**Background**

A home-appliance brand that sells mainly online wants a robot vacuum and mop for flats and small houses with hard floors, rugs and pets. Its buyers compare run time and price. They send robots back when these stick under furniture, choke on hair or arrive broken. The maker has injection moulding, toolmaking, electronics and assembly. It works with regional suppliers for pressed, cast, machined, extruded and rubber parts, and buys in motors and sensors.

**Goals**

- Vacuum and mop in one pass for 130 minutes on a charge, in the quietest mode.
- Suction of at least 2,400 Pa on the strongest setting.
- Room for 0.3 l of dust and 0.2 l of water.
- Map rooms in the dark, with a reach of 5 m.
- Stop at stairs, stop when lifted, and feel furniture anywhere on the front half at under 5 N.
- Let the owner empty it, wash it and clear hair from everything that turns on the floor, without tools.

**Constraints**

- 150,000 a year; shop price about €280, works cost at most €90.
- Turn round between chair legs 420 mm apart; pass under furniture 110 mm off the floor.
- Cross door thresholds of 20 mm, the limit in step-free homes.
- At most 3.6 kg empty.
- No dripping while it stands.
- Any light source must be eye-safe, class 1 of IEC 60825-1.
- The battery must be replaceable with a common screwdriver.
- Survive a 0.8 m drop in its shipping carton.
- Fit the brand's present dock: 20 V DC on two pads, 64 mm apart, 46 mm behind the robot's front edge and 11 mm above the floor.

The designer's answer:

**What the rooms ask for**

Places are in mm: x to the rear, y to the right, z up from the floor, from the body's middle. I take 3.2 kg empty plus 0.35 kg of dirt and water, so 34.8 N. Three cases size the robot: carpet drag, taken as a quarter of that weight; a 20 mm threshold; and hanging on caster and mop when both wheels lose the floor.

**Getting out from between chair legs**

1. *Round body, 351 mm across.* The axle lies at x 14, so the nose sweeps a radius of 189 mm, or 379 mm in all. A square front of the same width and length has corners 258 mm from the axle's middle and sweeps 516 mm, so it jams between legs 420 mm apart.

2. *Laser in a turret, 98 mm high.* A camera needs light, and a fixed sensor in the nose sees only forward. A class 1 range finder with 6 m reach turns at 300 rpm, its lenses at z 85, above the 79.5 mm panel. A fixed cap on four posts takes knocks from furniture. Power crosses to the head between two coils, so no contacts wear.

**One pull for everything dirty**

3. *Dust room and tank form one bin, drawn out to the rear with the mop hanging on it.* A bin lifted from above would need a large opening in the top and leave the mop to be removed separately. The dust room in front of the filter measures 95 x 85 x 46 mm, or 0.37 l. The tank wraps round the latch and holds about 0.25 l. The battery sits at the front as counterweight: with a full tank and no mop, the weight should still lie 7 mm ahead of the axle.

4. *The blower lies beside the bin,* so air turns once between inlet and fan. The vent's 56 triangles of 5.6 mm sides open about 710 mm² across the air's path, more than the bin's 28 mm outlet (616 mm²).

5. *Air, not water, is pumped.* A water pump would need a wet coupling at every bin removal. Here a small air pump pressurises the tank, and two duckbill valves drip onto the cloth. They open at 1.5 kPa; 52 mm of water gives 0.5 kPa. A 0.7 mm bleed hole in the tank's roof keeps pressure from building up while the robot stands. In the fill plug it would spit, since the plug's skirt dips into a brimful tank. At 1.5 kPa the hole loses at most 0.385 mm² x 50 m/s = 1.15 l/min. The air valve takes another 1.5 kPa, so the pump is chosen to give 1.5 l/min at 3 kPa; it runs in short pulses. A full bin must be carried level, or it weeps there.

**A 20 mm threshold under an 11.5 mm belly**

6. *Ramps carry each low part over.* The bumper's edge rises to 22 mm at the nose. A 30 degree prow and two skids lead down to the caster; brush guard and mop have ramps of their own.

7. *Wheels of 68 mm on swinging arms.* The wheel cover reaches z 71.5, under a roof at 73, so a clearly larger wheel would not fit. The gear case is itself the arm, which saves a separate carrier. It drops the wheel 27.5 mm. A spring pulls with about 14 N at 43 mm from the pivot; over the 72 mm arm that is 8.4 N at the wheel. The empty robot puts more on each wheel, so it rides on firm stops and the spring only follows hollows. With the robot hung on caster and mop, 8.7 N of drag over 2 x 8.4 N needs friction of 0.52, and more as the springs shorten; if the tyres slip in the test, the springs must be stronger.

**Hair, grit and the brush**

8. *The brush hangs in a floating deck.* It moves 1.8 mm down and 5.4 mm up, and rests by its own weight. A silicone bellows joins it to the bin, so nothing rubs. Three soft blades in a V bring dirt to the middle. The guard unclips by a finger tab, the roller lifts out, and the caster pulls out of its socket.

**Cheap motors, shared gears**

9. To stay near €90, only the blower gets a brushless motor. Brushed motors drive moulded acetal gears, or a belt at the laser, and both wheels and the side brush share three of them.

| Axis | Needs | Gets |
|---|---|---|
| Wheel, 84 rpm | 8.7 N / 2 x 34 mm = 0.15 N m | 3.5 mN m x 54.9 = 0.19 N m before losses |
| Brush, 1,250 rpm | 0.05 N m | 8 mN m x 7.6 = 0.06 N m before losses |
| Side brush, 150 rpm | 0.03 N m | 1.5 mN m x 44.9 = 0.067 N m before losses |
| Laser, 300 rpm | 2.5 mN m | 0.6 mN m x 5 = 3 mN m before losses |

The threshold sets the wheel motor's stall torque: 16 mN m x 54.9 x 0.8 for losses = 0.7 N m at the wheel. At this peak, the last mesh carries 0.7 / 0.0198 = 35 N. On a 5 mm face of module 0.9, with a form factor of 0.25, that is 31 MPa, or 37 MPa on a full pack at 16.8 V, against a yield of about 65 MPa for acetal. It bears single short pulls; their repetition has to be tested. Half the robot's weight, outboard of the arm, puts 30 N on the 688 bearing, a small part of its static rating of about 600 N.

**Touch, stairs and lifting**

10. The bumper moves 4 mm and switches after about 1.5. Two springs then give 2.6 N and two switches 0.6 N. Four cliff sensors watch the edge, and a hanging arm trips a drop switch.

**Making it at 150,000 a year**

- Shell, top panel, turret cap, bumper: PC-ABS, injection moulded, for knocks and carton drops. Slides form vents and windows.
- Chassis, wheel covers, hatch, hubs, guard, keys, latch, laser hood, mop plate: moulded ABS, drafted 0.6 degrees on most hidden walls.
- Arms, gear cases and lids, brush deck, laser base and turntable, roller ends: moulded PA6-GF30, stiff round bearings and pins.
- Gears, laser pulley, caster fork and wheel, roller cap, mop roller: moulded acetal.
- Bin, lid, latch cover: smoked PC, so the fill shows. Body, base and cover are welded ultrasonically on moulded ridges.
- Bumper windows and strip: moulded PC.
- Tyres: TPE moulded over the hubs. Roller blades: TPE moulded round a mandrel.
- Bellows, coupling, flap, plug: pressed silicone. Fan rings: pressed EPDM.
- Roller tube: extruded ABS, sawn. Scraper lip: extruded EPDM, cut.
- Main board: four-layer FR4, reflow soldered. Foams and cloth: die cut. Springs: coiled. Caster stem: cold headed. Dock contacts: stamped brass, nickel plated.
- Bought: motors, blower, pump, 14.4 V 2.6 Ah pack, range finder, sensors, filter, bearings, pins, screws.

**Assembly, leads and service**

1. Build and grease the gearboxes; hang each arm in its cover with its spring.
2. Fit caster, contacts, sensors, pump and speaker to the chassis.
3. Add side brush drive, brush deck, blower and wheel modules.
4. Screw on the main board. Leads run to keyed sockets, those of blower, pump and speaker over the wheel covers, with slack at each pivot. A 4 mm silicone tube joins pump and coupling.
5. Hang on the bumper. Weld the bin, leak-test it with the bleed hole stopped, and slide it in.
6. Screw laser and cap to the shell. Plug the laser in while the shell stands beside the robot, then close with six screws from below and snap on the panel.
7. From below, fit battery, hatch, roller, guard and side brush.
8. Clip the mop onto the bin from below.

Two screws open the battery hatch. Wheel modules need the shell off.

**Check against the brief**

- Vacuum and mop in one pass: met; the cloth follows the brush.
- 130 minutes: to be tested. 37.4 Wh / 17 W = 132 minutes, on an estimated draw; above 17.3 W it needs a larger pack. Full power, about 62 W, leaves 36 minutes.
- Suction: the blower is rated 2,700 Pa; at the brush mouth, to be tested.
- Dust and water: met, 0.37 and about 0.25 l.
- Mapping: the sensor is rated to 6 m in the dark; to be tested through the cap.
- Stairs and lifting: to be tested.
- Touch: met head on at the bumper by calculation, about 3.2 N; on the flanks, to be tested. Missed at the turret: furniture 80 to 98 mm off the floor clears the bumper and meets only the fixed cap. The cap must give and trip a switch of its own at under 5 N, which costs a part and a lead.
- Tool-free care: met for bin, filter, cloth and brush; missed for the side brush, held by one screw. It must snap onto its shaft and pull off by hand; its hold against rug fringes has to be tested. Missed too for drive wheels, caster wheel and mop roller, which can only be picked clean on their axles: gaps of 2.3 mm and less keep fingers from hair wound inside. They must come off by hand.
- Chair legs: met, 379 mm over the body; the side brush's soft bristles reach further and bend aside. Height: met, 98 mm.
- Threshold: to be tested. From rest, lifting half the loaded weight over the edge takes 17.4 N x 31 mm = 0.54 N m at each wheel. The motors give 0.7 N m, but on a pack run down to 12 V only 0.7 x 12 / 14.4 = 0.58 N m, a thin margin on estimated losses. Grip governs: a smooth tyre would need friction of 31 / 14 = 2.2, so the tread's grooves must hook the edge. If they slip or the motors stall, tread or gearing must change.
- Mass: 3.2 kg estimated; to be weighed.
- No dripping: to be tested. In a closed tank, three degrees of warming would add about 1 kPa, enough with the water's head to reach the valves' limit. The bleed hole lets that pressure out. Even a drop that seals it and clings with both faces gives way at 2 x 4 x 0.072 N/m / 0.7 mm = 0.82 kPa; with the water's head of 0.51 that makes 1.33 kPa, under the valves' 1.5.
- Class 1 light: met by the bought laser module; the infrared sensors' emitters are still to be confirmed. Battery: met, two screws. Dock pads: met in place, 64 mm apart, 46 mm behind the front edge and 11 mm up; the charger takes the 20 V. At that height the contacts barely touch: unless the dock's pads spring up higher, the contacts must reach lower. The contact force is to be tested.
- Carton drop: to be tested.
- Cost: not costed; parts and labour must be priced against the €90 before release. Brushed motors, shared gears and moulded snaps serve it.

The model that follows has neither the yielding turret cap, nor the snap-on side brush, nor wheels and mop roller that come off by hand yet. Each answers a miss against the brief, so all hold up its release.

design.py (build123d, millimetres) builds the pieces and their assembly, and ends with product, the parts list, where each made piece names the folder of its shop programs. Its other words: bodies: what moves as one, the first standing still; joins: how the copies of a body hold; joints: a tree, each at 0 in the pose drawn; stops: copies that meet at the end of a range; couples: gears, screws, belts and cables; followers: pushed along until they touch; rolls: how it runs on the floor; springs: their two ends; cables: drawn only; order: each copy with the way it comes from, and how far; show: about six seconds of the product at work; along: threaded on before the wire is fixed; bends: pressed aside as the other moves; limbs: a latch, tab or flap that bends as part of its piece; yearly: how many are made in a year; spec: the ratings, loads, sizes and flows of such a product; drives: what moves each axis; tools: tool points with their payload. Part 1 of 4:

FILE: design.py
"""Robot vacuum and mop with a laser turret. +x points to the rear, +y to the robot's right, z up from the floor."""

import math

from build123d import *


# ---- Moulding and screws
DRAFT = 0.6  # degrees a side on hidden walls
WALL = 2
SKIN = 2.8  # walls that show
TALL_WALL = 3.2  # foot of a wall that stands the full height
PAN_PILOT, PAN_HOLE, PAN_BOSS = 2.4, 3.3, 6.4  # for thread-forming screws of 2.9
FLAT_PILOT, FLAT_HOLE, FLAT_BOSS, FLAT_HEAD = 2.1, 2.8, 5.6, 5  # for thread-forming screws of 2.5
SMALL_PILOT = 1.6  # for thread-forming screws of 2
BARB, BARB_H = 0.8, 4  # of the snaps that the user opens
LEAD_IN = 0.3  # chamfer where a pin, bush or bearing is pressed in
DIRECTOR_H, DIRECTOR_W = 0.4, 0.5  # the ridge that melts in an ultrasonic weld, drawn as moulded

# ---- Body
BODY_R, LEAN = 174.5, 2  # at the foot of the side wall, which leans in by LEAN degrees
SKIRT_Z, TOP_Z, RIM_FILLET = 16, 79.5, 3
PANEL_R, PANEL_Z, RIM_R = 162, 77, 162.6
BAND_X, BAND_STEP = (45, 57), 0.8  # the band across the panel is a shallow step down to the rear
PANEL_HOOKS = [(-153, 0, 180), (-60, 141, 90), (-60, -141, -90), (70, 139, 90), (70, -139, -90)]  # x, y, way the barb points
ROOF_Z, ROOF_TOP, ROOF_R = 73, 75.5, 165  # the shell's plate under the panel
SHELL_X, BUMPER_X = 13, 2  # where the shell's wall begins and the bumper's ends
TAB_R, TAB_Z, APRON_Z = 167.3, (31, 69.5), 21.5  # the tongue that closes the gap between them, and the sunk wall under it
RIM_NOTCHES = [(41.5, 74.3), (13.5, 77.2)]  # over the latch: half width, top
VENT_AT, VENT_Z, VENT_COLUMNS, VENT_ROWS = 69.8, 48.6, 8, 7  # degrees from the rear
VENT_PITCH, VENT_SIDE, VENT_DIMPLE = 9.7, 5.6, 0.4  # sides of the lattice's triangles and of the holes
KEY_X, KEY_Y, KEY_D, KEY_TRAVEL, BEZEL_W = -105, 13.2, 15.4, 0.25, 19

# ---- Bumper
BUMPER_Z, BUMPER_TRAVEL = 17.5, 4
LIP_GAP = (4.6, 3.4)  # between its lip and the panel, at the nose and on the flanks
CHIN_X, CHIN_ANGLE = -140, 8  # from here its lower edge rises toward the nose, and passes over a 20 mm sill
WINDOW_Z, WINDOW_H, WINDOW_X = 51.5, 20, (-108, -39)
FRONT_WINDOW_Y = 40
STRIP_Z, STRIP_X, STRIP_SUNK, STRIP_PROUD = (20, 29), -4, 0.7, 1.1
HOOK_Y, HOOK_Z, BULKHEAD_X, BUFFER_Y = 98, 52, -125, 52
GUIDE_X = -12  # a fin at each end slides between the chassis's wall and the roof
BUMPER_SPRING_Y, BUMPER_SPRING_Z, BUMPER_SPRING_X = 85, 32, -141
BUMPER_SWITCH = (-134, 70, 46)
SWITCH_L, SWITCH_T, LEVER_HINGE, LEVER_L, LEVER_LIFT = 12.8, 5.8, (-5.4, 5.3), 13, 24  # the four long-stroke switches

# ---- Chassis, all
UNDER_Z, FLOOR_Z = 11.5, 14
RAMP_R, NOSE_R, NOSE_Z = 160, 167, 18
PROW_X, PROW_ANGLE = -149, 30  # the nose's ramp lifts the robot onto a 20 mm sill, and two skids carry its slope on down to the caster
SKID_Y, SKID_Z, SKID_X = (22.5, 25.5), 4, (-127, -110)
DEFLECTOR_X, DEFLECTOR_Y, DEFLECTOR_Z = (43, 52, 57.5), (22, 62), 9.3  # four low skids lead a sill's edge under the mop's ramp
FRONT_WALL_R, FRONT_WALL_Z = 163.4, 44
POSTS = [(x, side * y) for x, y in ((-98, 122), (25, 148), (98, 120.5)) for side in (-1, 1)]
POST_Z = 60  # where the shell's bosses stand on them
CLIFF_R, CLIFF_AT, CLIFF_SIZE = 150, (-162, 162, -121, 121), (9, 16, 10)
EYE_R, EYE_AT, EYE_Z = 161.5, (180, -118, 118), 46  # infrared sensors behind the windows
PEG_PITCH = 6.5  # of the two holes that carry a switch or a sensor
BATTERY_X, BATTERY_Y, BATTERY_TOP = (-108.5, -69.5), (-55.5, 17.5), 52  # bay for four 18650 cells
PLUG_BAY, PLUG_AT, PLUG_SIZE = (-82, -72, 40), (-95, -65), (13, 7.4)  # beside the pack, two fingers reach its plug: the bay's rear, left and top
HATCH_LAP = 10
HATCH_SCREWS = [(PLUG_AT[0], PLUG_BAY[1] - 5.5), (sum(BATTERY_X) / 2, BATTERY_Y[1] + 5.5)]
CONTACT_X, CONTACT_Y, CONTACT_Z = -118, 32, 20  # the screw of a charging contact
CONTACT_T, CONTACT_W, CONTACT_BEND, CONTACT_DROP, CONTACT_LIP = 0.4, 10, 0.6, 9, 4
CONTACT_X_STEPS = (5, -5.5, -17)  # from the screw: tail, leg, lip
FAN_X, FAN_Z, FAN_Y, FAN_D, FAN_L, FAN_NECK = 84, 43, -80.5, 54, 24, 30
FAN_RING_D, FAN_RING_L, FAN_SEAL = 40, 8, 4  # the bin squeezes the seal by 25 to 35 %
FAN_RINGS_Y = (FAN_Y + FAN_RING_L, FAN_Y - FAN_L)
FOAM_X, FOAM_Y, FOAM_T, FOAM_H = (56, 92), -130, 5, ROOF_Z - FLOOR_Z
PUMP_AT, PUMP_D, PUMP_L, PUMP_CAN = (72, 90), 21, 32, 20
COUPLING_X = 109.6  # the wall that holds the air coupling
SPEAKER_AT, SPEAKER_D = (72, 122), 28
BIN_SENSOR, BIN_MAGNET, MAGNET_D, MAGNET_T = (27.5, -58, 18), (38, -58), 6, 3  # the magnet stands on edge, with a pole toward the sensor
CASTER_X, CASTER_TRAIL, CASTER_D, CASTER_W, CASTER_WELL, CASTER_SOCKET = -135, 6, 26, 14, 42, (38.5, 50.5)
STEM_D, STEM_HEAD, STEM_Z, STEM_GROOVE, STEM_WIRE = 5, (8, 1.6), (30.5, 53.5), (4, 50.5, 51.2), 0.6

# ---- Main board
BOARD_X, BOARD_Y, BOARD_Z, BOARD_T = (-148, -81), 64, 59, 1.6
BOARD_SCREWS = [(-127, -50), (-127, 50), (-88, -29), (-95, 0)]
SOCKETS = {  # keyed JST sockets, side entry: place on the board's edge, way it faces
    "fan": (BOARD_X[1], -53, 0), "roller": (BOARD_X[1], -38.5, 0), "battery": (BOARD_X[1], -14.5, 0), "bin sensor": (BOARD_X[1], 5.5, 0),
    "laser": (BOARD_X[1], 21, 0), "side brush": (BOARD_X[1], 36, 0), "pump": (BOARD_X[1], 44.5, 0), "speaker": (BOARD_X[1], 52.5, 0),
    "left cliff": (-95, -BOARD_Y, -90), "left wheel": (-107.5, -BOARD_Y, -90), "left eye": (-120, -BOARD_Y, -90), "left bumper": (-138, -BOARD_Y, -90),
    "right cliff": (-95, BOARD_Y, 90), "right wheel": (-107.5, BOARD_Y, 90), "right eye": (-120, BOARD_Y, 90), "right bumper": (-138, BOARD_Y, 90),
    "left front cliff": (BOARD_X[0], -46, 180), "dock": (BOARD_X[0], -35.5, 180), "front eye": (BOARD_X[0], -25, 180), "right front cliff": (BOARD_X[0], 46, 180)}

# ---- Gearboxes, all, and greased for life. Each has its output at the origin and its motor under z = 0.
CASE_H, LID_T, CASE_WALL = 13, 2.2, 1.8
CASE_TOP = CASE_H + LID_T
LOW_Z, MID_Z, HIGH_Z = 2.6, 8.1, 12.4  # the gears' faces
SHIFT, BACKLASH = 0.3, 0.24  # in modules; the pinions are shifted out, the wheels in
FIRST, SECOND = (0.5, 12, 49), (0.7, 12, 44)  # module, teeth of pinion and wheel
WHEEL_STAGES, WHEEL_WAYS = [(0.9, 12, 44), SECOND, FIRST], (165, 200, 133)  # from the output to the motor
SIDE_STAGES, SIDE_WAYS = [(0.9, 12, 36), SECOND, FIRST], (70, 110, 30)
ROLLER_STAGES, ROLLER_WAYS = [(0.8, 14, 32), (0.6, 15, 50)], (155, 155)
WHEEL_CASE_SCREWS = [(-59, -9), (-38.5, 21), (24.5, 0)]
SIDE_CASE_SCREWS, SIDE_LID_SCREWS = [(-14.5, 24), (23, 33), (15, -14.5)], [(22, 7), (-13, 48)]  # through the chassis; the lid's own
ROLLER_CASE_SCREWS = [(8, 15.5), (-31, -7), (-21, 27)]
SHAFT_D, HEX, JOURNAL_D = 8, 6.4, 4
# can diameter and length, boss diameter and height, shaft diameter and length, screws apart, their thread
MOTOR_370 = (24.4, 30.8, 6.4, 1.6, 2, 8, 17, 2.5)
MOTOR_385 = (27.7, 37.8, 10, 2, 2.3, 11.4, 16, 2.5)
MOTOR_500 = (32, 19.5, 6.4, 1.6, 2, 8, 17, 2.5)
MOTOR_300 = (24.4, 12.3, 6, 1.2, 2, 8, 17, 2)

# ---- Wheel modules, all
WHEEL_X, WHEEL_D, WHEEL_W, TRACK, HUB_D, TREADS = 14, 68, 16, 239, 58, 16  # with a full tank and no mop, the weight still lies 7 ahead of the axle
TREAD_GROOVE, TREAD_OFFSET = (6, 2.5), 1.5  # width and depth; degrees. The grooves are open right across, and hook on a sill's edge
WHEEL_GAP = 2.3
ARM_Y = TRACK / 2 - WHEEL_W / 2 - WHEEL_GAP  # the arm's outer face
ARM_PIVOT, ARM_DROP = (-72, -8), 22  # from the axle; degrees
ARM_BELLY = ((-32, -55), 40)  # the arm's underside is hollowed to this circle, so that the tyre meets a 20 mm sill first
HORN_FOOT, HORN_KNEE, HORN_EYE, HORN_W, HORN_H = (-62, 13), (-77, 30.5), (-77, 35), 4, 10
HORN_BLEND, HORN_CORE = 10, (-66, 19.5)  # its root takes the blow when the wheel springs out against the stop
EYE_D, EYE_T = 6, 2.4
COVER_X, COVER_Y, COVER_NOSE_Y, COVER_MOTOR_X, WELL_X = (WHEEL_X - 86, WHEEL_X + 38), 90, 113.5, (WHEEL_X - 68.6, WHEEL_X - 28), WHEEL_X - 38
COVER_SCREWS, COVER_DOWELS, DOWEL_D = [(-65, 115.5), (42, 134), (44, 88)], [(-56.6, 122), (10, 134)], 2.8
SPRING_Y, SPRING_POST_X = 103.8, WHEEL_X + 32
FORK_X, FORK_Y = 28, (91.4, 99)  # two posts on each cover lead the wires to the rear
LEAD_SLOT = ((WHEEL_X - 59, 142), (WHEEL_X - 50, 142))  # over the motor's plug
DROP_SWITCH = (WHEEL_X - 63.3, 92.4)  # it switches at 19 mm of drop, and the horn presses its lever 1.3 further

# ---- Brush deck and side brush, all
ROLLER_X, ROLLER_D, ROLLER_Y, TUBE_D = -10, 40, (-71, 74.5), 24
ROLLER_Z = ROLLER_D / 2
ROLLER_TWIST = 45  # degrees by which the blades' ends lead their middle: the V carries the dirt to the throat
DECK_PIVOT_X, DECK_Y, DECK_RIM_Z, TROUGH_R = -62, (-74, 83.5), 7, 21.5
DECK_SINK, DECK_FLOAT = 2, 6  # degrees down and up. Its weight presses the brush on the floor, and it follows wear and hollows by 1.8
DECK_EAR, DECK_WELL_X = (24.5, 33.5, 37.5), (-55, 21.5)  # tip and edges of the two ears on which it hangs
GUARD_RAMP, GUARD_TAB = ((-54.3, 12.2), -37.5), (23, 64, 80)  # tip and heel of its ramp; tip and edges of its finger tab
TRUNNION_D, SADDLE_Y, KEEPER_X = 6, 68, -68.2
DECK_SCREWS = [(-26, 0), (26, 0)]  # from the roller's axis
GUARD_HOOKS = [(-1, -18), (-1, 52), (1, -46), (1, 52)]  # side of the trough, y
THROAT_X, THROAT_Y, THROAT_Z = (13.5, 17), 26, (27.5, 41.5)  # the stub that carries the bellows
THROAT_SEAT, THROAT_BAND = (26, 28.2), (4.5, 7.5)  # the wall behind which the bellows' flange lies; its opening and the flange, round the throat
SPIGOT_L, SPIGOT_WALL = 6, 1.4  # the bin's inlet
SIDE_BRUSH_AT, SIDE_BRUSH_R = (-102, 92), 84  # the tips reach past the bumper's flank

# ---- Laser turret
LASER_X, CAP_D, CAP_TOP, CAP_HOLE = -30, 74, 98, 80
CAP_TURN, CAP_WINDOW_Z, CAP_WINDOW_W = -15, (79.8, 90.8), 48
HEAD_D, HEAD_TOP, HEAD_TURN, LENS_Y, LENS_Z, LENS_D = 62, 94.5, -5, 13, 85, 8
DISH_R, DISH_Z, LASER_BOSS_R = 52, 69, 46
LASER_TURN, LASER_BASE_Z, LASER_MOTOR_X, LASER_MOTOR_Z = 120, 55, 52, 59
LASER_BEARING_Z, TABLE_Z, BELT_Z, BELT_D, PULLEYS_D = 57.5, 66, 65.3, 2, (60, 12)
HOOD_SCREWS, FINDER_SCREWS = [(-10, -18), (-10, 18)], [(8, -13), (8, 13)]

# ---- Bin and mop
BIN_FACE_Y, BIN_SEAM, BIN_TOP = 140, 25.3, 72
BIN_X, BIN_Y, TANK_X, TANK_Y = 34, 70, 122, 95
BIN_NOTCH_Y, BIN_NOTCH_Z = 33, 21
LEDGE_Z, LID_HINGE = 66.5, (40.4, 69.2)
SEAT_Y, FILTER_Y, FILTER_RIM, FILTER_SEAL, PRE_FILTER = -47, (-44.4, -29.4), 5, 4, 3  # the filter squeezes its seal on the seat by 25 to 35 %
LID_BARREL, GASKET_T, OPENING_X = 5, 4, (46.7, 116.5)  # the lid squeezes its soft gasket by a third, with about 6 N
CLIP_X, CLIP_Y, CLIP_Z, CLIP_LEG, CLIP_BEND = (125.2, 132.8), 11, 55.2, 1.2, 6  # the lid's U-shaped catch, and the degrees that free it
SHAFT_X, SHAFT_Y = 141, 26  # it hangs in a dry shaft, round which the tank holds 0.25 l
FILL_AT, AIR_PORT, DRIPS = (142, 62), (84, 62), [(137, -52), (137, 52)]
FLAP_Z, FLAP_STUDS, PLUG_TAB = 50, (-15, 15), 14
BLEED_AT, BLEED_D = (142, -62), 0.7  # through the tank's roof: wide enough that a drop can't seal it, fine enough that the pump outruns it
VALVE_HOLE, VALVE_FLANGE, VALVE_X, AIR_SOCKET = 5, (9, 1.2), 128, 9.3
LATCH_Y, LATCH_Z, LATCH_LEDGE, LATCH_TRAVEL = 18.5, 43.5, 57.5, 4
LATCH_CORNER, LATCH_FRAME = 2.5, (2.4, 0.6)  # width and depth of the sunk frame round its window
LATCH_X, LATCH_CATCH, LATCH_FLOOR, LATCH_SPRING_X = 152, 158, 30, 163
CATCH_Z, CATCH_ANGLE, CATCH_PLAY = (72.6, 75.4), 27, 1  # foot and top of the catch's ramp; its play in the roof
MOP_X, MOP_R, MOP_Z, MOP_NOTCH = 84, 173, (2, 11), (161, 38)
MOP_EAR = (77, 136, 148)  # the ears at its front corners: tip, inner and outer edge
MOP_RAMP, MOP_RAMP_Y = ((59, 10.4), (80, 0.9)), 104  # tip and heel of the ramp that leads a sill under the cloth
MOP_TAB, MOP_TAB_W, MOP_TAB_T, MOP_BARB, MOP_TAB_TOP = (124.5, 104), 10, 2.1, 0.8, 30
MOP_TAB_SPARE = 0.3  # a hook's slot stops the thumb so far past the release
MOP_POSTS = [(150, -45), (150, 45), (128, -88), (128, 88)]
MOP_ROLLER_X, MOP_ROLLER_D = 168, 9


# ---------------------------------------------------------------- sketches and features

def polar(r, angle, about=(0, 0)):
    return about[0] + r * math.cos(math.radians(angle)), about[1] + r * math.sin(math.radians(angle))


def lean(height, angle=DRAFT):
    return height * math.tan(math.radians(angle))


def body_r(z):
    return BODY_R - lean(z - SKIRT_Z, LEAN)


def disc(d, *spots):
    with BuildSketch() as sketch:
        with Locations(*(spots or [(0, 0)])):
            Circle(d / 2)
    return sketch.sketch


def poly(*corners, r=0):
    """A polygon; a corner (x, y, radius) is rounded, and r rounds the others."""
    with BuildSketch() as sketch:
        points = [c[:2] for c in corners]
        area = sum(a[0] * b[1] - a[1] * b[0] for a, b in zip(points, points[1:] + points[:1]))
        Polygon(*(points if area > 0 else points[::-1]), align=None)
        for x, y, *own in corners:
            if radius := (own[0] if own else r):
                fillet(sketch.vertices().sort_by_distance((x, y, 0))[0], radius)
    return sketch.sketch


def rect(x0, x1, y0, y1, r=0):
    return poly((x0, y0), (x1, y0), (x1, y1), (x0, y1), r=r)


def hull(*circles):
    """The outline of a band stretched round circles (centre, radius)."""
    reach = lambda c, a: c[0][0] * math.cos(math.radians(a)) + c[0][1] * math.sin(math.radians(a)) + c[1]
    round_trip = [max(circles, key=lambda c: reach(c, a + 0.5)) for a in range(360)]
    ring = [c for c, before in zip(round_trip, round_trip[-1:] + round_trip) if c != before]
    runs = list(zip(ring, ring[1:] + ring[:1]))
    ways = [math.degrees(math.atan2(q[1] - p[1], q[0] - p[0]) - math.acos((r - s) / math.dist(p, q))) for (p, r), (q, s) in runs]
    with BuildSketch() as sketch:
        with BuildLine():
            for ((p, r), (q, s)), way, before in zip(runs, ways, ways[-1:] + ways):
                CenterArc(p, r, before, (way - before) % 360)
                Line(polar(r, way, p), polar(s, way, q))
        make_face()
    return sketch.sketch


def slot(a, b, width):
    return hull((a, width / 2), (b, width / 2))


def hexagon(across):
    with BuildSketch() as sketch:
        RegularPolygon(across / 2, 6, major_radius=False)
    return sketch.sketch


def both(sketch):
    """The sketch and its image across the x axis."""
    return sketch + sketch.mirror(Plane.XZ)


def around(sketch, *angles):
    return Sketch() + [Rot(0, 0, a) * sketch for a in angles]


def turned(*profile, at=(0, 0)):
    """The profile (r, z) revolved about an upright axis."""
    with BuildPart() as part:
        revolve(Plane.XZ * poly(*profile), Axis.Z)
    return part.part.moved(Pos(*at))


def body_cone(inset=0, z0=0, z1=100):
    """All that lies inset or more inside the side wall's face."""
    return turned((0, z0), (body_r(z0) - inset, z0), (body_r(z1) - inset, z1), (0, z1))


def prism(sketch, start, end, taper=DRAFT, axis="z", within=None):
    """The sketch drawn from start to end along an axis, narrowing by the taper. Across x it lies in (y, z), across y in (x, z)."""
    plane, sign = {"x": (Plane.YZ, 1), "y": (Plane.XZ, -1), "z": (Plane.XY, 1)}[axis]
    root, way = plane.offset(sign * start), plane.z_dir * sign * (end - start)
    solids = [Solid.extrude(root * face, way) for face in sketch.faces()]
    if taper:
        sides = lambda solid: [f for f in solid.faces() if abs(f.normal_at().dot(plane.z_dir)) < 0.5]
        solids = [solid.draft(sides(solid), Plane(root.origin, z_dir=way), taper) for solid in solids]
    return Compound([s for solid in solids for s in (solid & within).solids()] if within else solids)


def rise(*args, **words):
    """Adds a drafted wall, rib or boss to the piece in hand."""
    add(prism(*args, **words).solids())


def cut(*args, **words):
    """Cuts a drafted pocket or hole from its mouth inward."""
    add(prism(*args, **words).solids(), mode=Mode.SUBTRACT)


def countersink(spots, face, way, through):
    """Holes for countersunk screws that enter at height face and point up (way 1) or down (-1)."""
    cone = (FLAT_HEAD + 0.2 - FLAT_HOLE) / 2
    cut(disc(FLAT_HEAD + 0.2, *spots), face, face + way * cone, 45)
    cut(disc(FLAT_HOLE, *spots), face, face + way * through, 0)


def lead_in(d, spots, face, way, size=LEAD_IN):
    """Chamfers on holes that enter at height face and point up (way 1) or down (-1)."""
    cut(disc(d + 2 * size, *spots), face, face + way * (size + 0.05), 45)


def hook(place, width, thick, foot, edge_z, under, reach=0.5, head=2.5, top=None):
    """A hook that stands on height foot, with a square barb that reaches toward the place's -x over an edge at edge_z. The mould forms it through a window from height under."""
    rise(place * rect(0, thick, -width / 2, width / 2), foot, top or edge_z + head)
    add(place * prism(poly((0.5, edge_z), (-reach, edge_z), (-reach, edge_z + 0.4), (0.5, edge_z + head - 0.1)), 0.8 - width / 2, width / 2 - 0.8, 0, "y"))
    cut(place * rect(-reach - 0.7, 0.05 + lean(2 * edge_z - under - foot), 0.4 - width / 2, width / 2 - 0.4), under, edge_z)


def side_view(*corners, y=(-200, 200)):
    """A profile in (x, z), drawn across the robot."""
    return prism(poly(*corners), *y, 0, "y")


def barb(at, edge_z, foot, middle, half, axis):
    """A barb on a tab, over an edge at at(0); its back slopes by 45 degrees, so a pull frees it. The mould reaches it through a window from foot."""
    span = (middle - half, middle + half)
    add(prism(poly((at(-0.6), edge_z - 0.3), (at(BARB), edge_z - 0.3), (at(BARB), edge_z + BARB + 0.4), (at(-0.6), edge_z + BARB_H)), *span, 0, axis))
    slope = prism(poly((at(-1), foot - 1), (at(2), foot - 1), (at(2), edge_z + 2), (at(-1), edge_z - 1)), span[0] - 1, span[1] + 1, 0, axis)
    across, along_it = (at(-0.35), at(BARB + 0.6)), (span[0] - 0.4, span[1] + 0.4)
    cut(rect(*across, *along_it) if axis == "y" else rect(*along_it, *across), foot, edge_z + 3, within=slope)


def mounting_posts(x, y, top, turn):
    """Two posts on the chassis for a switch or a sensor: one with a peg, one for a screw."""
    peg, screw = (polar(side * PEG_PITCH / 2, turn + 90, (x, y)) for side in (-1, 1))
    rise(disc(4.7, peg, screw) + slot(peg, screw, 2), FLOOR_Z, top)
    rise(disc(1.8, peg), top, top + 3, 0)
    cut(disc(SMALL_PILOT, screw), top, top - 5.2)


# ---------------------------------------------------------------- shell, panel, bumper

def vent(border):
    """The triangles of one vent as seen across y: the holes, or the ring of blind ones round them."""
    r, column, size = body_r(VENT_Z), VENT_PITCH * math.sqrt(3) / 2, VENT_SIDE / math.sqrt(3)
    x_at = lambda along: r * math.cos(math.radians(VENT_AT) - along / r)
    triangles = []
    for c in range(-1, VENT_COLUMNS + 1):
        for k in range(-1, VENT_ROWS + 1):
            if (c in (-1, VENT_COLUMNS) or k in (-1, VENT_ROWS)) == border:
                forward = (c + k) % 2 == 0
                middle = ((c - VENT_COLUMNS / 2 + (2 if forward else 1) / 3) * column, VENT_Z + ((VENT_ROWS - 1) / 2 - k) * VENT_PITCH / 2)
                corners = [polar(size * (0.8 if border else 1), 180 * forward + a, middle) for a in (0, 120, 240)]
                triangles.append(poly(*[(x_at(u), z) for u, z in corners]))
    return Sketch() + triangles


LASER_AT = (LASER_X, 0)
LASER_BOSSES = [polar(LASER_BOSS_R, LASER_TURN + a, LASER_AT) for a in (60, 180, 300)]
CAP_SCREWS = [polar(LASER_BOSS_R, LASER_TURN + a, LASER_AT) for a in (-30, 90, 210)]
KEYS = [(KEY_X, -KEY_Y), (KEY_X, KEY_Y)]


def make_upper_shell():
    rim_under, rear = TOP_Z - 2.2, rect(SHELL_X - 0.6, 200, -200, 200)
    with BuildPart() as shell:
        # the side wall and rim behind the bumper, and the round plate under the panel
        rise(rear, SKIRT_Z, TOP_Z, within=turned((0, SKIRT_Z), (BODY_R, SKIRT_Z), (body_r(TOP_Z), TOP_Z, RIM_FILLET), (RIM_R, TOP_Z, 0.8), (RIM_R - 0.2, ROOF_TOP), (0, ROOF_TOP)))
        add(turned((0, ROOF_Z), (ROOF_R, ROOF_Z), (ROOF_R, ROOF_TOP), (PANEL_R - 0.2, ROOF_TOP), (PANEL_R - 0.2, PANEL_Z), (PANEL_R - 1.8, PANEL_Z), (PANEL_R - 1.8, ROOF_TOP), (0, ROOF_TOP)))
        cut(both(rect(-170, -100, BUMPER_SWITCH[1] + 2, HOOK_Y + 2.5) + rect(GUIDE_X - 4, GUIDE_X + 8, 150, 170)) - disc(2 * PANEL_R), ROOF_TOP, ROOF_Z, 0)  # room for the bumper's ribs
        cut(rect(SHELL_X + WALL + 0.2, 200, -200, 200), SKIRT_Z, rim_under, within=turned(
            (0, SKIRT_Z), (BODY_R - SKIN, SKIRT_Z), (body_r(rim_under) - SKIN, rim_under, 0.8), (RIM_R + 2, rim_under), (RIM_R + 1.8, ROOF_Z), (0, ROOF_Z)))
        # the tongue that closes the gap behind the bumper's ends
        cut(rect(0, SHELL_X + 4, -200, 200), SKIRT_Z, APRON_Z, 0, within=body_cone(SKIN))
        rise(rect(BUMPER_X + 0.8, SHELL_X + 1, -200, 200), APRON_Z, ROOF_Z, 0, within=turned(
            (ROOF_R - 3, APRON_Z), (ROOF_R + 0.6, APRON_Z), (ROOF_R + 0.8, TAB_Z[0]), (TAB_R, TAB_Z[0]), (TAB_R - 0.7, TAB_Z[1]), (ROOF_R + 0.06, TAB_Z[1]), (ROOF_R, ROOF_Z), (ROOF_R - 3, ROOF_Z)))
        cut(rect(-10, SHELL_X + 4, -200, 200), SKIRT_Z, ROOF_Z, 0, within=turned((0, 0), (FRONT_WALL_R + 1.1, 0), (FRONT_WALL_R + 0.3, TAB_Z[1] - WALL), (ROOF_R - WALL, TAB_Z[1] - WALL), (ROOF_R - WALL - 0.1, ROOF_Z), (0, ROOF_Z)))
        rise(disc(262) - disc(259) + disc(122, LASER_AT) - disc(119, LASER_AT), ROOF_TOP, PANEL_Z)  # ribs under the panel
        # the mouth for the bin
        cut(rect(60, 190, -BIN_FACE_Y - 0.6, BIN_FACE_Y + 0.6), SKIRT_Z, BIN_TOP + 0.3)
        for half, top in RIM_NOTCHES:
            cut(rect(150, 190, -half, half) - disc(2 * ROOF_R + 7), BIN_TOP, top)
        cut(rect(LATCH_X - CATCH_PLAY, LATCH_CATCH + CATCH_PLAY, -7.5, 7.5), ROOF_Z, ROOF_TOP, 0)  # the latch catches here
        # dish and bosses for the laser
        rise(disc(2 * DISH_R + 2 * WALL, LASER_AT), ROOF_Z, DISH_Z)
        cut(disc(2 * DISH_R, LASER_AT), ROOF_TOP, DISH_Z + WALL)
        cut(disc(HEAD_D + 5, LASER_AT), DISH_Z, DISH_Z + WALL, 0)
        rise(disc(FLAT_BOSS, *LASER_BOSSES), DISH_Z, LASER_BASE_Z + WALL)
        cut(disc(FLAT_PILOT, *LASER_BOSSES), LASER_BASE_Z + WALL, DISH_Z - 1)
        rise(disc(PAN_BOSS, *CAP_SCREWS), DISH_Z, DISH_Z - 8)
        cut(disc(PAN_PILOT, *CAP_SCREWS), DISH_Z + WALL, DISH_Z - 6.5)
        # bosses for the chassis, ribs on the fan's rings and over the throat, holes for keys and panel hooks
        rise(disc(PAN_BOSS, *POSTS), ROOF_Z, POST_Z)
        cut(disc(PAN_PILOT, *POSTS), POST_Z, ROOF_Z)
        for y in FAN_RINGS_Y:
            rise(rect(FAN_X - 19, FAN_X + 19, y - 3.6, y - 2), ROOF_Z, FAN_Z + FAN_RING_D / 2 - 0.3)
        rise(rect(THROAT_SEAT[0] - 0.2, THROAT_SEAT[1], -THROAT_Y - 3.5, THROAT_Y + 3.5), ROOF_Z, THROAT_Z[1] + THROAT_BAND[0])
        cut(disc(4.5, *KEYS), ROOF_Z, ROOF_TOP, 0)
        cut(Sketch() + [Location((x, y, 0), way) * rect(-2.6, 0.05, -5.3, 5.3) for x, y, way in PANEL_HOOKS], ROOF_Z, ROOF_TOP, 0)
        for side in (-1, 1):
            cut(vent(False), side * 176, side * 143, 0, "y", within=body_cone(-1) - body_cone(SKIN + 0.5))
            cut(vent(True), side * 176, side * 143, 0, "y", within=body_cone(-1) - body_cone(VENT_DIMPLE))
    return shell.part


def make_top_panel():
    rear_z = TOP_Z - BAND_STEP
    with BuildPart() as panel:
        add(turned((0, PANEL_Z), (PANEL_R, PANEL_Z), (PANEL_R - 0.1, TOP_Z, 2), (0, TOP_Z)))
        add(prism(poly((BAND_X[0], TOP_Z), (BAND_X[1], rear_z), (170, rear_z), (170, TOP_Z + 1), (BAND_X[0], TOP_Z + 1)), -170, 170, 0, "y"), mode=Mode.SUBTRACT)
        cut(disc(CAP_HOLE + 1.2, LASER_AT), TOP_Z, TOP_Z - 0.6, 45)
        cut(disc(CAP_HOLE, LASER_AT), TOP_Z, PANEL_Z, 0)
        cut(slot(*KEYS, BEZEL_W + 0.4), TOP_Z, PANEL_Z, 0)
        for x, y, way in PANEL_HOOKS:
            place, axis, out = Location((x, y, 0), way), "x" if way == 180 else "y", math.copysign(1, x if way == 180 else y)
            rise(place * rect(-1.05, 0.45, -5, 5), PANEL_Z, ROOF_Z - 1)
            add(place * prism(poly((-0.99, ROOF_Z - 1), (0.39, ROOF_Z - 1), (-0.2, ROOF_Z - 2.6), (-0.95, ROOF_Z - 2.6)), -4.9, 4.9, 0, "y"))
            face, middle = (x, y) if way == 180 else (y, x)
            cut(rect(middle - 6, middle + 6, ROOF_Z, PANEL_Z), face + out * 2, face, 0, axis)
    return panel.part


def make_key_bezel():
    with BuildPart() as bezel:
        spots = [(0, -KEY_Y), (0, KEY_Y)]
        rise(slot(*spots, BEZEL_W + 3), ROOF_TOP, PANEL_Z)
        rise(slot(*spots, BEZEL_W), PANEL_Z, TOP_Z)
        cut(slot(*spots, BEZEL_W - 1.4), ROOF_TOP, PANEL_Z - 0.9)
        cut(slot(*spots, BEZEL_W - 1.8), PANEL_Z - 0.9, TOP_Z - WALL)
        cut(disc(KEY_D + 0.4, *spots), TOP_Z - WALL, TOP_Z, 0)
    return bezel.part


TACT_H = 5  # height of a key's switch over the board
KEY_FLANGE_Z = (ROOF_TOP + 0.8, TOP_Z - WALL - 0.4)  # a key rests on its switch, clear of the bezel; the roof stops a hard push


def make_key():
    r, (under, over) = KEY_D / 2, KEY_FLANGE_Z
    with BuildPart() as key:
        add(turned((0, under), (r + 0.7, under), (r + 0.7, over), (r, over), (r - 0.05, TOP_Z + 0.4, 0.7), (0, TOP_Z + 0.4)))
        cut(disc(KEY_D - 3), under, TOP_Z - 1.4)
        rise(disc(4.1), TOP_Z - 1.4, BOARD_Z + BOARD_T + TACT_H)
        cut(disc(1.8), BOARD_Z + BOARD_T + TACT_H, TOP_Z - 2)
    return key.part


def make_turret_cap():
    foot, r = DISH_Z + WALL, CAP_D / 2
    ears = [polar(LASER_BOSS_R, LASER_TURN + a - CAP_TURN) for a in (-30, 90, 210)]
    with BuildPart() as cap:
        add(turned((0, foot), (r + 0.7, foot), (r - 0.3, CAP_TOP, 2), (0, CAP_TOP)))
        rise(disc(CAP_HOLE + 4) + [slot((0, 0), ear, 9) for ear in ears], foot, foot + WALL, 0)
        cut(disc(CAP_D - 3), foot, CAP_TOP - WALL, LEAN)
        cut(disc(PAN_HOLE, *ears), foot, foot + WALL, 0)
        high, z = CAP_WINDOW_Z[1] - CAP_WINDOW_Z[0], sum(CAP_WINDOW_Z) / 2
        window = slot((-(CAP_WINDOW_W - high) / 2, z), ((CAP_WINDOW_W - high) / 2, z), high)
        for axis in "xy":
            for side in (-1, 1):
                cut(window, side * (r + 1), side * (CAP_WINDOW_W / 2 + 0.3), axis=axis)
    return cap.part


def side_window(grow=0, drafted_from=None):
    """The window as seen across y; drawn at drafted_from, it has its size where it meets the wall."""
    spare = lambda x: lean(abs(math.sqrt(body_r(WINDOW_Z) ** 2 - x ** 2) - drafted_from)) if drafted_from else 0
    return hull(*[((x, WINDOW_Z), WINDOW_H / 2 + grow + spare(x)) for x in (WINDOW_X[0] + WINDOW_H / 2, WINDOW_X[1] - WINDOW_H / 2)])


def front_window(grow=0):
    return slot((WINDOW_H / 2 - FRONT_WINDOW_Y, WINDOW_Z), (FRONT_WINDOW_Y - WINDOW_H / 2, WINDOW_Z), WINDOW_H + 2 * grow)


def strip_outline(grow=0):
    """The strip as seen across y."""
    z0, z1 = STRIP_Z[0] - grow, STRIP_Z[1] + grow
    return poly((-180, z0), (STRIP_X + grow, z0, 1), (STRIP_X + grow, z1, 4), (-180, z1))


def bulkhead_face(z, side):
    return BULKHEAD_X + side * (TALL_WALL / 2 - lean(z - FLOOR_Z))


FINGER_X = BUMPER_SWITCH[0] - 10.4  # just clear of the lever, which switches after 1.5 of the bumper's 4 mm


def chin():
    """What the bumper's rising lower edge leaves free."""
    return side_view((CHIN_X + 10, 0), (CHIN_X + 10, BUMPER_Z - lean(10, CHIN_ANGLE)), (-200, BUMPER_Z + lean(CHIN_X + 200, CHIN_ANGLE)), (-200, 0))


def lip_opening():
    nose, flank = LIP_GAP
    return disc(2 * (PANEL_R + flank), (flank - nose, 0))


def make_bumper():
    lip_z = TOP_Z - 2.2
    with BuildPart() as bumper:
        rise(rect(-200, BUMPER_X + 0.6, -200, 200), BUMPER_Z, TOP_Z, within=turned((0, BUMPER_Z), (body_r(BUMPER_Z), BUMPER_Z), (body_r(TOP_Z), TOP_Z, RIM_FILLET - 0.8), (0, TOP_Z)))
        cut(disc(2 * (body_r(BUMPER_Z) - SKIN)), BUMPER_Z, lip_z, LEAN)
        cut(lip_opening(), lip_z, TOP_Z, 0)
        add(chin(), mode=Mode.SUBTRACT)
        # ribs inside, all. Two hooks and two fins, 110 apart, keep it level; the springs push just over the strip; two fingers work the switches
        rise(both(rect(GUIDE_X - 1.1, GUIDE_X + 1.1, FRONT_WALL_R - 7, BODY_R)), lip_z + 0.5, FRONT_WALL_Z, within=body_cone(SKIN / 2))
        cut(both(rect(GUIDE_X - 3, GUIDE_X + 3, 150, BODY_R)) & lip_opening(), TOP_Z, ROOF_Z - 0.5)
        back = bulkhead_face(HOOK_Z, 1) + 3.5
        for y, tip, bottom, top in (
                (HOOK_Y, back, HOOK_Z - 6, ROOF_Z - 0.5),
                (BUMPER_SPRING_Y, BUMPER_SPRING_X + lean(lip_z + 0.5 - BUMPER_SPRING_Z - 3.5), BUMPER_SPRING_Z - 4, BUMPER_SPRING_Z + 4),
                (BUMPER_SWITCH[1] + 4.5, FINGER_X + lean(lip_z - BUMPER_SWITCH[2] - 4), BUMPER_SWITCH[2] + 0.5, BUMPER_SWITCH[2] + 8)):
            rise(both(rect(-170, tip, y - 1.25, y + 1.25)), lip_z + 0.5, bottom, within=body_cone(SKIN / 2))
            cut(both(rect(-170, -115, y - 4, y + 4)) & lip_opening(), TOP_Z, top)
        rise(both(rect(BUMPER_SPRING_X - 1, BUMPER_SPRING_X + 9, BUMPER_SPRING_Y - 0.7, BUMPER_SPRING_Y + 0.7)), BUMPER_SPRING_Z + 2.6, BUMPER_SPRING_Z - 2.6)
        cut(both(rect(bulkhead_face(HOOK_Z, -1) - BUMPER_TRAVEL - 0.06, bulkhead_face(HOOK_Z, 1) + 0.06, HOOK_Y - 3, HOOK_Y + 3)), HOOK_Z - 6, HOOK_Z)
        add(prism(strip_outline(0.1), -180, 180, 0, "y", within=body_cone(-2) - body_cone(STRIP_SUNK)), mode=Mode.SUBTRACT)
        wall = body_cone(-1) - body_cone(SKIN + 0.5)
        for side in (-1, 1):
            cut(side_window(0, 176), side * 176, side * 120, axis="y", within=wall)
        cut(front_window(), -176, -160, 0, "x", within=wall)
    return bumper.part


def pane(outline, face, start, end, taper, axis):
    """A window that fills its opening, with a flange behind the bumper's wall."""
    rise(face, start, end, taper, axis, within=body_cone(0.1) - body_cone(SKIN + 0.5))
    rise(outline(2), start, end, 0, axis, within=body_cone(SKIN + 0.05) - body_cone(SKIN + 1.2))
    cut(outline(-2.2), start, end, 0, axis, within=body_cone(WALL + 0.1))


def make_right_window():
    with BuildPart() as window:
        pane(side_window, side_window(-0.2, 120), 120, 176, DRAFT, "y")
    return window.part


def make_left_window():
    with BuildPart() as window:
        add(make_right_window())
        mirror(about=Plane.XZ, mode=Mode.REPLACE)
    return window.part


def make_front_window():
    with BuildPart() as window:
        pane(front_window, front_window(-0.1), -160, -176, 0, "x")
    return window.part


def make_bumper_strip():
    z0, z1 = STRIP_Z
    with BuildPart() as strip:
        rise(strip_outline(), -180, 180, 0, "y", within=turned(
            (body_r(z0) - STRIP_SUNK, z0), (body_r(z0) + STRIP_PROUD, z0), (body_r(z1) + STRIP_PROUD, z1, 1), (body_r(z1) - STRIP_SUNK, z1)))
        add(chin(), mode=Mode.SUBTRACT)
    return strip.part


# ---------------------------------------------------------------- chassis

def bin_plan(grow=0):
    """The bin seen from above, without its round face."""
    half = [(BIN_X - grow, BIN_Y + grow, 3), (TANK_X - grow, BIN_Y + grow), (TANK_X - grow, TANK_Y - grow / 4), (100 - 1.6 * grow, BIN_FACE_Y + grow), (190, BIN_FACE_Y + grow)]
    return poly(*half, *[(x, -y, *r) for x, y, *r in reversed(half)])


def cradle(x, z, width, top):
    """A notch with a round floor, as seen across it."""
    flare = lean(top - z, 1)
    return disc(width, (x, z)) + poly((x - width / 2, z), (x + width / 2, z), (x + width / 2 + flare, top), (x - width / 2 - flare, top))


def prow(rise_by=0, reach=200):
    """All that lies under the nose's ramp."""
    return side_view((PROW_X + 12, -5), (PROW_X + 12, UNDER_Z + rise_by - lean(12, PROW_ANGLE)), (-reach, UNDER_Z + rise_by + lean(PROW_X + reach, PROW_ANGLE)), (-reach, -5), y=(-reach, reach))


def throat(grow=0):
    """The throat's opening as seen along it."""
    return rect(-THROAT_Y - grow, THROAT_Y + grow, THROAT_Z[0] - grow, THROAT_Z[1] + grow, 2 + grow)


def hatch_plan(grow=0):
    (x0, x1), (y0, y1), (x, y, _) = BATTERY_X, BATTERY_Y, PLUG_BAY
    return poly((x0 - grow, y - HATCH_LAP - grow), (x + grow, y - HATCH_LAP - grow), (x + grow, y0 - 3 - grow, 0), (x1 + grow, y0 - 3 - grow), (x1 + grow, y1 + HATCH_LAP + grow), (x0 - grow, y1 + HATCH_LAP + grow), r=1 + grow)


def plug_outline(grow=0):
    return rect(-PLUG_SIZE[0] / 2 - grow, PLUG_SIZE[0] / 2 + grow, -PLUG_SIZE[1] / 2 - grow, PLUG_SIZE[1] / 2 + grow)


def underside(rise_by=0, edge=BODY_R + 30):
    """All that lies under the chassis's floor and its ramped rim."""
    return turned((0, -10), (edge, -10), (edge, NOSE_Z + rise_by), (NOSE_R - rise_by / 3, NOSE_Z + rise_by), (RAMP_R - rise_by / 3, UNDER_Z + rise_by), (0, UNDER_Z + rise_by))


SIDE_FRAME = Location(Plane((*SIDE_BRUSH_AT, FLOOR_Z + CASE_TOP), x_dir=(1, 0, 0), z_dir=(0, 0, -1)))
SIDE_SCREWS = [(SIDE_BRUSH_AT[0] + x, SIDE_BRUSH_AT[1] - y) for x, y in SIDE_CASE_SCREWS]
FLOOR_SCREWS, FLOOR_DOWELS = ([(x, side * y) for side in (-1, 1) for x, y in spots] for spots in (COVER_SCREWS, COVER_DOWELS))
KEEPERS = [(KEEPER_X, 2 - SADDLE_Y), (KEEPER_X, SADDLE_Y - 2)]
CONTACTS = [(CONTACT_X, -CONTACT_Y), (CONTACT_X, CONTACT_Y)]
BUFFER_X = BUMPER_TRAVEL - math.sqrt((body_r(FRONT_WALL_Z) - SKIN) ** 2 - (BUFFER_Y + 1.1) ** 2)
SADDLE_TOP = ROLLER_Z + TRUNNION_D / 2 + 0.2
MOUNTS = [*((BUMPER_SWITCH[0], side * BUMPER_SWITCH[1], BUMPER_SWITCH[2], 0) for side in (-1, 1)), *((*polar(EYE_R, way), EYE_Z, way) for way in EYE_AT), (*BIN_SENSOR, 0)]  # x, y, z, turn

def make_chassis():
    top, caster, thick = ROOF_Z - 0.3, (CASTER_X, 0), FLOOR_Z - UNDER_Z
    (bx0, bx1), (by0, by1), (plug_x, plug_y, plug_z) = BATTERY_X, BATTERY_Y, PLUG_BAY
    bay_floor = rect(0, TANK_X - 0.6, -BIN_Y - 0.6, BIN_Y + 0.6)
    with BuildPart() as chassis:
        rise(disc(2 * NOSE_R) + (disc(2 * (BODY_R - SKIN - 0.4)) & rect(SHELL_X + 3, 200, -200, 200)), UNDER_Z, NOSE_Z + thick, 0)
        add(turned((0, FLOOR_Z), (RAMP_R - thick / 3, FLOOR_Z), (NOSE_R - thick / 3, NOSE_Z + thick), (0, NOSE_Z + thick)), mode=Mode.SUBTRACT)
        rise(disc(2 * NOSE_R), UNDER_Z, FRONT_WALL_Z, 0, within=prow(thick + 0.3))
        # low wall behind the bumper, bulkheads with slots for its hooks, seats for its springs
        rise((disc(2 * FRONT_WALL_R) - disc(2 * (FRONT_WALL_R - SKIN))) & rect(-200, 22, -200, 200), FLOOR_Z, FRONT_WALL_Z)
        rise(both(rect(BUFFER_X - lean(FRONT_WALL_Z - FLOOR_Z), -153, BUFFER_Y - 1.4, BUFFER_Y + 1.4)), FLOOR_Z, FRONT_WALL_Z)  # the bumper lands on these
        rise(both(rect(BULKHEAD_X - TALL_WALL / 2, BULKHEAD_X + TALL_WALL / 2, BOARD_Y + 2.5, 104)), FLOOR_Z, top)
        cut(both(rect(BULKHEAD_X - 3, BULKHEAD_X + 3, HOOK_Y - 3.5, HOOK_Y + 1.6)), top, HOOK_Z)  # a blow on one flank swings the bumper about the far hook, so the near one has room
        cut(both(rect(-146, -131, BUMPER_SPRING_Y - 5, BUMPER_SPRING_Y + 5)), FRONT_WALL_Z, BUMPER_SPRING_Z - 6)
        rise(both(rect(BULKHEAD_X - 4.5, BULKHEAD_X, BUMPER_SPRING_Y - 6, BUMPER_SPRING_Y - 3.6) + rect(BULKHEAD_X - 4.5, BULKHEAD_X, BUMPER_SPRING_Y + 3.6, BUMPER_SPRING_Y + 6)), FLOOR_Z, BUMPER_SPRING_Z + 5)
        for mount in MOUNTS:
            mounting_posts(*mount)
        rise(disc(DOWEL_D, *FLOOR_DOWELS), FLOOR_Z, FLOOR_Z + 2.5)
        rise(disc(DOWEL_D - 0.1, *FLOOR_DOWELS), FLOOR_Z + 2.5, FLOOR_Z + 3.2, 30)
        # the bay for the bin, with rails, and the exhaust duct beside it
        bay = (bin_plan(0.6 + TALL_WALL) - bin_plan(0.6)) & rect(0, 200, -124 - TALL_WALL, 124 + TALL_WALL)
        rise(bay, FLOOR_Z, top)
        # the throat's flange drops onto three ribs, between the bay's wall and a seat
        opening, flange = (THROAT_Y + grow for grow in THROAT_BAND)
        rise(rect(*THROAT_SEAT, -DECK_EAR[2] - 1, DECK_EAR[2] + 1) + both(rect(THROAT_SEAT[0], BIN_X - 2, flange + 0.2, DECK_EAR[2] + 1)), FLOOR_Z, THROAT_Z[1] + THROAT_BAND[1])
        rise(Sketch() + [rect(THROAT_SEAT[1] - 1, BIN_X - 2, y - 1, y + 1) for y in (4 - THROAT_Y, 0, THROAT_Y - 4)], FLOOR_Z, THROAT_Z[0] - THROAT_BAND[1])
        cut(rect(THROAT_SEAT[0] - 1.5, BIN_X + 1, -opening - 0.6, opening + 0.6), top, THROAT_Z[0] - THROAT_BAND[0])
        rise(both(rect(BIN_X - 2, BIN_X, 44, 50)), FLOOR_Z, SKIRT_Z + 3, 0)
        rise(both(rect(BIN_X, TANK_X - 2, 46, 48)), FLOOR_Z, SKIRT_Z)
        rise(both(poly((BIN_X + 6, BIN_Y + 0.2), (TANK_X - 10, BIN_Y + 0.2), (TANK_X - 4, BIN_Y + 1), (BIN_X + 6, BIN_Y + 1))), FLOOR_Z, SKIRT_Z + 4)  # side guides
        rise(rect(FOAM_X[0] - TALL_WALL, FOAM_X[0], -150, -BIN_Y - 2) + rect(FOAM_X[1], FOAM_X[1] + TALL_WALL, -138, -124) + (rect(FOAM_X[1], 110, -124 - TALL_WALL, -124) - bin_plan(TALL_WALL / 2)), FLOOR_Z, top)
        rise(Sketch() + [rect(x - 2, x + 2, y, y + 2.4) for x in (FOAM_X[0] + 1, FOAM_X[1] - 1) for y in (FOAM_Y - FOAM_T - 2.4, FOAM_Y)], FLOOR_Z, top - 4)
        # the blower lies on its rings in two cradles; a post takes the thrust of its seal
        ring_end = FAN_RINGS_Y[1] - FAN_RING_L
        rise(Sketch() + [rect(FAN_X - 23, FAN_X + 23, y - 6.4, y - 4) for y in FAN_RINGS_Y], FLOOR_Z, FAN_Z + 4)
        add(prism(cradle(FAN_X, FAN_Z, FAN_RING_D - 0.4, top), -BIN_Y, ring_end + 1, 0, "y"), mode=Mode.SUBTRACT)
        rise(rect(FAN_X - 8, FAN_X + 8, ring_end - WALL, ring_end + 0.1), FLOOR_Z, FAN_Z - FAN_NECK / 2 - 1)
        rise(rect(COUPLING_X - TALL_WALL / 2, COUPLING_X + TALL_WALL / 2, BIN_Y + 2, AIR_PORT[0] + 7), FLOOR_Z, top)
        for width, x in ((5.8, COUPLING_X), (7.2, TANK_X - 2)):
            add(prism(cradle(*AIR_PORT, width, top), x - 3, x + 3, 0, "x"), mode=Mode.SUBTRACT)
        cut(rect(FOAM_X[0] - 4, FOAM_X[0] + 1, -92, -82), top, 63)  # way for the fan's lead
        rise(disc(PUMP_D + 4, PUMP_AT), FLOOR_Z, FLOOR_Z + 7)
        cut(disc(PUMP_D + 0.4, PUMP_AT), FLOOR_Z + 7, FLOOR_Z)
        for side in (-1, 1):  # the pump stands in a cup, under two hooks
            hook(Location((PUMP_AT[0], PUMP_AT[1] + side * (PUMP_D / 2 + 0.25), 0), 90 * side), 7, 2.2, FLOOR_Z, FLOOR_Z + PUMP_CAN + 0.05, UNDER_Z, 0.9)
        rise(disc(SPEAKER_D + 3.6, SPEAKER_AT) - disc(SPEAKER_D + 0.2, SPEAKER_AT), FLOOR_Z, FLOOR_Z + 2.5, 0)
        # wells that open downward: caster, battery, hatch
        rise(disc(CASTER_WELL + 2 * WALL, caster), FLOOR_Z, CASTER_SOCKET[0] + 4)
        rise(disc(STEM_D + 4.6, caster), CASTER_SOCKET[0] + 4, CASTER_SOCKET[1])
        rise(rect(bx0 - WALL, bx1 + WALL, by0 - WALL, by1 + WALL, 3), FLOOR_Z, BATTERY_TOP + WALL)
        rise(rect(bx0 - WALL, plug_x + WALL, plug_y - WALL, by0 + 4, 3), FLOOR_Z, plug_z + WALL)
        rise(hatch_plan(WALL - 0.3), FLOOR_Z, FLOOR_Z + WALL)
        rise(disc(FLAT_BOSS, *HATCH_SCREWS), FLOOR_Z, FLOOR_Z + 9)
        # posts and bosses
        rise(disc(11, *POSTS), FLOOR_Z, POST_Z + 2)
        cut(disc(PAN_BOSS + 1.1, *POSTS), POST_Z + 2, POST_Z, 2)
        rise(disc(9, *BOARD_SCREWS[:2]), FLOOR_Z, BATTERY_TOP - 2)
        rise(disc(PAN_BOSS, *BOARD_SCREWS[:2]), BATTERY_TOP - 2, BOARD_Z)
        rise(disc(PAN_BOSS, *BOARD_SCREWS[2:]), BATTERY_TOP + WALL, BOARD_Z)
        cut(disc(FLAT_PILOT, *BOARD_SCREWS[:2]), BOARD_Z, BATTERY_TOP - 2)
        cut(disc(FLAT_PILOT, *BOARD_SCREWS[2:]), BOARD_Z, BATTERY_TOP + 1)
        rise(disc(PAN_BOSS, *CONTACTS), FLOOR_Z, CONTACT_Z)
        cut(disc(FLAT_PILOT, *CONTACTS), CONTACT_Z, UNDER_Z + 1.3)
        rise(disc(PAN_BOSS, *KEEPERS) + both(rect(KEEPER_X + 1.5, DECK_PIVOT_X + 5.5, SADDLE_Y - 1, SADDLE_Y + 3)), FLOOR_Z, SADDLE_TOP)
        add(prism(cradle(DECK_PIVOT_X, ROLLER_Z, TRUNNION_D + 0.3, SADDLE_TOP), -SADDLE_Y - 4, SADDLE_Y + 4, 0, "y"), mode=Mode.SUBTRACT)
        cut(disc(PAN_PILOT, *KEEPERS), SADDLE_TOP, FLOOR_Z)
        rise(both(rect(DECK_WELL_X[1] + 0.5, THROAT_SEAT[0] + 1, DECK_EAR[1] + 0.8, DECK_EAR[2] - 0.8)), FLOOR_Z, ROLLER_Z - lean(DECK_EAR[0] - DECK_PIVOT_X, DECK_SINK))  # the deck hangs on these when the robot is lifted
        # each cliff sensor lies between two walls, under two hooks
        deep, wide, high = CLIFF_SIZE
        rise(around(rect(CLIFF_R - deep / 2 - 1.6, CLIFF_R + deep / 2 + 1.6, -wide / 2 + 1, wide / 2 - 1), *CLIFF_AT), FLOOR_Z, FLOOR_Z + 6)
        cut(around(rect(CLIFF_R - deep / 2 - 0.2, CLIFF_R + deep / 2 + 0.2, -wide / 2 - 0.2, wide / 2 + 0.2), *CLIFF_AT), FLOOR_Z + 6, FLOOR_Z)
        for way in CLIFF_AT:
            for side in (-1, 1):
                hook(Rot(0, 0, way) * Location((CLIFF_R, side * (wide / 2 + 0.05), 0), 90 * side), 5.4, 1.7, FLOOR_Z, FLOOR_Z + high + 0.05, UNDER_Z, 0.55)
        add(underside(), mode=Mode.SUBTRACT)
        add(prow(), mode=Mode.SUBTRACT)
        # from below
        skid = side_view((PROW_X, UNDER_Z), (PROW_X + (UNDER_Z - SKID_Z) / lean(1, PROW_ANGLE), SKID_Z, 8), (SKID_X[0], SKID_Z, 8), (SKID_X[1], UNDER_Z))
        rise(both(rect(PROW_X - 1, SKID_X[1] + 1, *SKID_Y)), UNDER_Z, 0, within=skid)
        rise(both(Sketch() + [rect(0, 100, y - 1.2, y + 1.2) for y in DEFLECTOR_Y]), UNDER_Z, 0, within=side_view(*zip(DEFLECTOR_X, (UNDER_Z, DEFLECTOR_Z, UNDER_Z))))
        cut(disc(CASTER_WELL, caster), UNDER_Z, CASTER_SOCKET[0] + 2)
        rise(disc(STEM_D + 4.6, caster), CASTER_SOCKET[0] + 2, CASTER_SOCKET[0])
        cut(disc(STEM_D + 0.3, caster), *CASTER_SOCKET, 0)
        lead_in(STEM_D + 0.3, [caster], CASTER_SOCKET[0], 1, 0.5)  # the chamfers close the stem's ring on its way in and out
        lead_in(STEM_D + 0.3, [caster], CASTER_SOCKET[1], -1)
        cut(hatch_plan(), UNDER_Z, FLOOR_Z, 0)
        cut(rect(bx0, bx1, by0, by1, 1), FLOOR_Z, BATTERY_TOP)
        cut(rect(bx0 + 0.2, plug_x - 0.2, plug_y, by0 + 4, 1), FLOOR_Z, plug_z)
        cut(Pos(*PLUG_AT) * plug_outline(0.1), plug_z, plug_z + WALL, 0)
        cut(disc(FLAT_PILOT, *HATCH_SCREWS), FLOOR_Z, FLOOR_Z + 7.4)
        cut(disc(7.6, *POSTS), UNDER_Z, POST_Z - WALL)
        cut(disc(PAN_HOLE + 0.7, *POSTS), POST_Z - WALL, POST_Z, 0)
        cut(disc(5.4, *BOARD_SCREWS[:2]), UNDER_Z, BATTERY_TOP - 4)
        countersink(FLOOR_SCREWS + SIDE_SCREWS, UNDER_Z, 1, thick)
        # openings in the floor
        wheel_wells = both(poly((PIVOT_X, COVER_Y + 2.4), (COVER_X[1] - WALL, COVER_Y + 2.4), (COVER_X[1] - WALL, 130), (WELL_X, 130), (WELL_X, 111), (PIVOT_X, 111), r=2))
        (front, rear), edge, finger = DECK_WELL_X, COVER_Y - 0.3, GUARD_TAB[1] - 3
        deck_well = poly((-62, -edge), (rear, -edge), (rear, finger), (rear + 8, finger), (rear + 8, edge), (front, edge), (front, DECK_Y[0] + 1), (-62, DECK_Y[0] + 1), r=2)
        contacts = both(rect(CONTACT_X + CONTACT_X_STEPS[2] - 1.2, CONTACT_X + CONTACT_X_STEPS[1] + 0.8, CONTACT_Y - CONTACT_W / 2 - 0.4, CONTACT_Y + CONTACT_W / 2 + 0.4))
        cliffs = around(rect(CLIFF_R - deep / 2 + 1.2, CLIFF_R + deep / 2 - 1.2, -wide / 2 + 0.8, wide / 2 - 0.8, 1), *CLIFF_AT)
        sound = disc(2.5, SPEAKER_AT, *[polar(r, a, SPEAKER_AT) for r in (5, 10) for a in range(0, 360, 300 // r)])
        cut(wheel_wells + deck_well + contacts + cliffs + sound + disc(13, SIDE_BRUSH_AT), UNDER_Z, FLOOR_Z, 0)
        cut(bin_plan(0.6) - bay_floor, FLOOR_Z, UNDER_Z, 0)
        cut(bin_plan(0.6) - bay_floor, NOSE_Z + thick, FLOOR_Z, 0)
    return chassis.part


def make_battery_hatch():
    (x0, x1), (y0, y1) = BATTERY_X, BATTERY_Y
    with BuildPart() as hatch:
        rise(hatch_plan(-0.25), UNDER_Z, FLOOR_Z, 0)
        rise(rect(x0 + 8, x0 + 9.4, y0 + 3, y1 - 3) + rect(x1 - 9.4, x1 - 8, y0 + 3, y1 - 3), FLOOR_Z, FLOOR_Z + 0.8)  # the pack lies on two ribs
        countersink(HATCH_SCREWS, UNDER_Z, 1, FLOOR_Z - UNDER_Z)
    return hatch.part


def make_charging_contact():
    t, r = CONTACT_T, CONTACT_BEND
    tail, leg, lip = CONTACT_X_STEPS
    with BuildPart() as contact:
        rise(poly((tail, 0), (tail, t), (leg - t, t, r + t), (leg - t, t - CONTACT_DROP, r), (lip, t - CONTACT_DROP, r), (lip, CONTACT_LIP - CONTACT_DROP), (lip - t, CONTACT_LIP - CONTACT_DROP),
                  (lip - t, -CONTACT_DROP, r + t), (leg, -CONTACT_DROP, r + t), (leg, 0, r)), -CONTACT_W / 2, CONTACT_W / 2, 0, "y")
        cut(disc(PAN_HOLE), t, 0, 0)
    return contact.part


def make_caster_fork():
    plate, axle_z, half = STEM_Z[0], CASTER_D / 2, CASTER_W / 2 + 0.4
    with BuildPart() as fork:
        rise(disc(CASTER_WELL - 3), plate, plate + WALL)
        rise(disc(STEM_D + 4.6), plate + WALL, CASTER_SOCKET[0])
        cheeks = prism(poly((-10, plate), (16, plate), (CASTER_TRAIL + 5, axle_z - 4.5, 4), (CASTER_TRAIL - 5, axle_z - 4.5, 4)), -12, 12, 0, "y")
        rise(both(rect(-20, 20, half - 0.15, half + 2.75)), plate, 0, within=cheeks)
        cut(disc(STEM_D - 0.08), CASTER_SOCKET[0], plate, 0)
        lead_in(STEM_D - 0.08, [(0, 0)], plate, 1)
        for side in (-1, 1):
            cut(disc(2.94, (CASTER_TRAIL, axle_z)), side * (half + 3), side * (half - 0.5), 0, "y")
    return fork.part
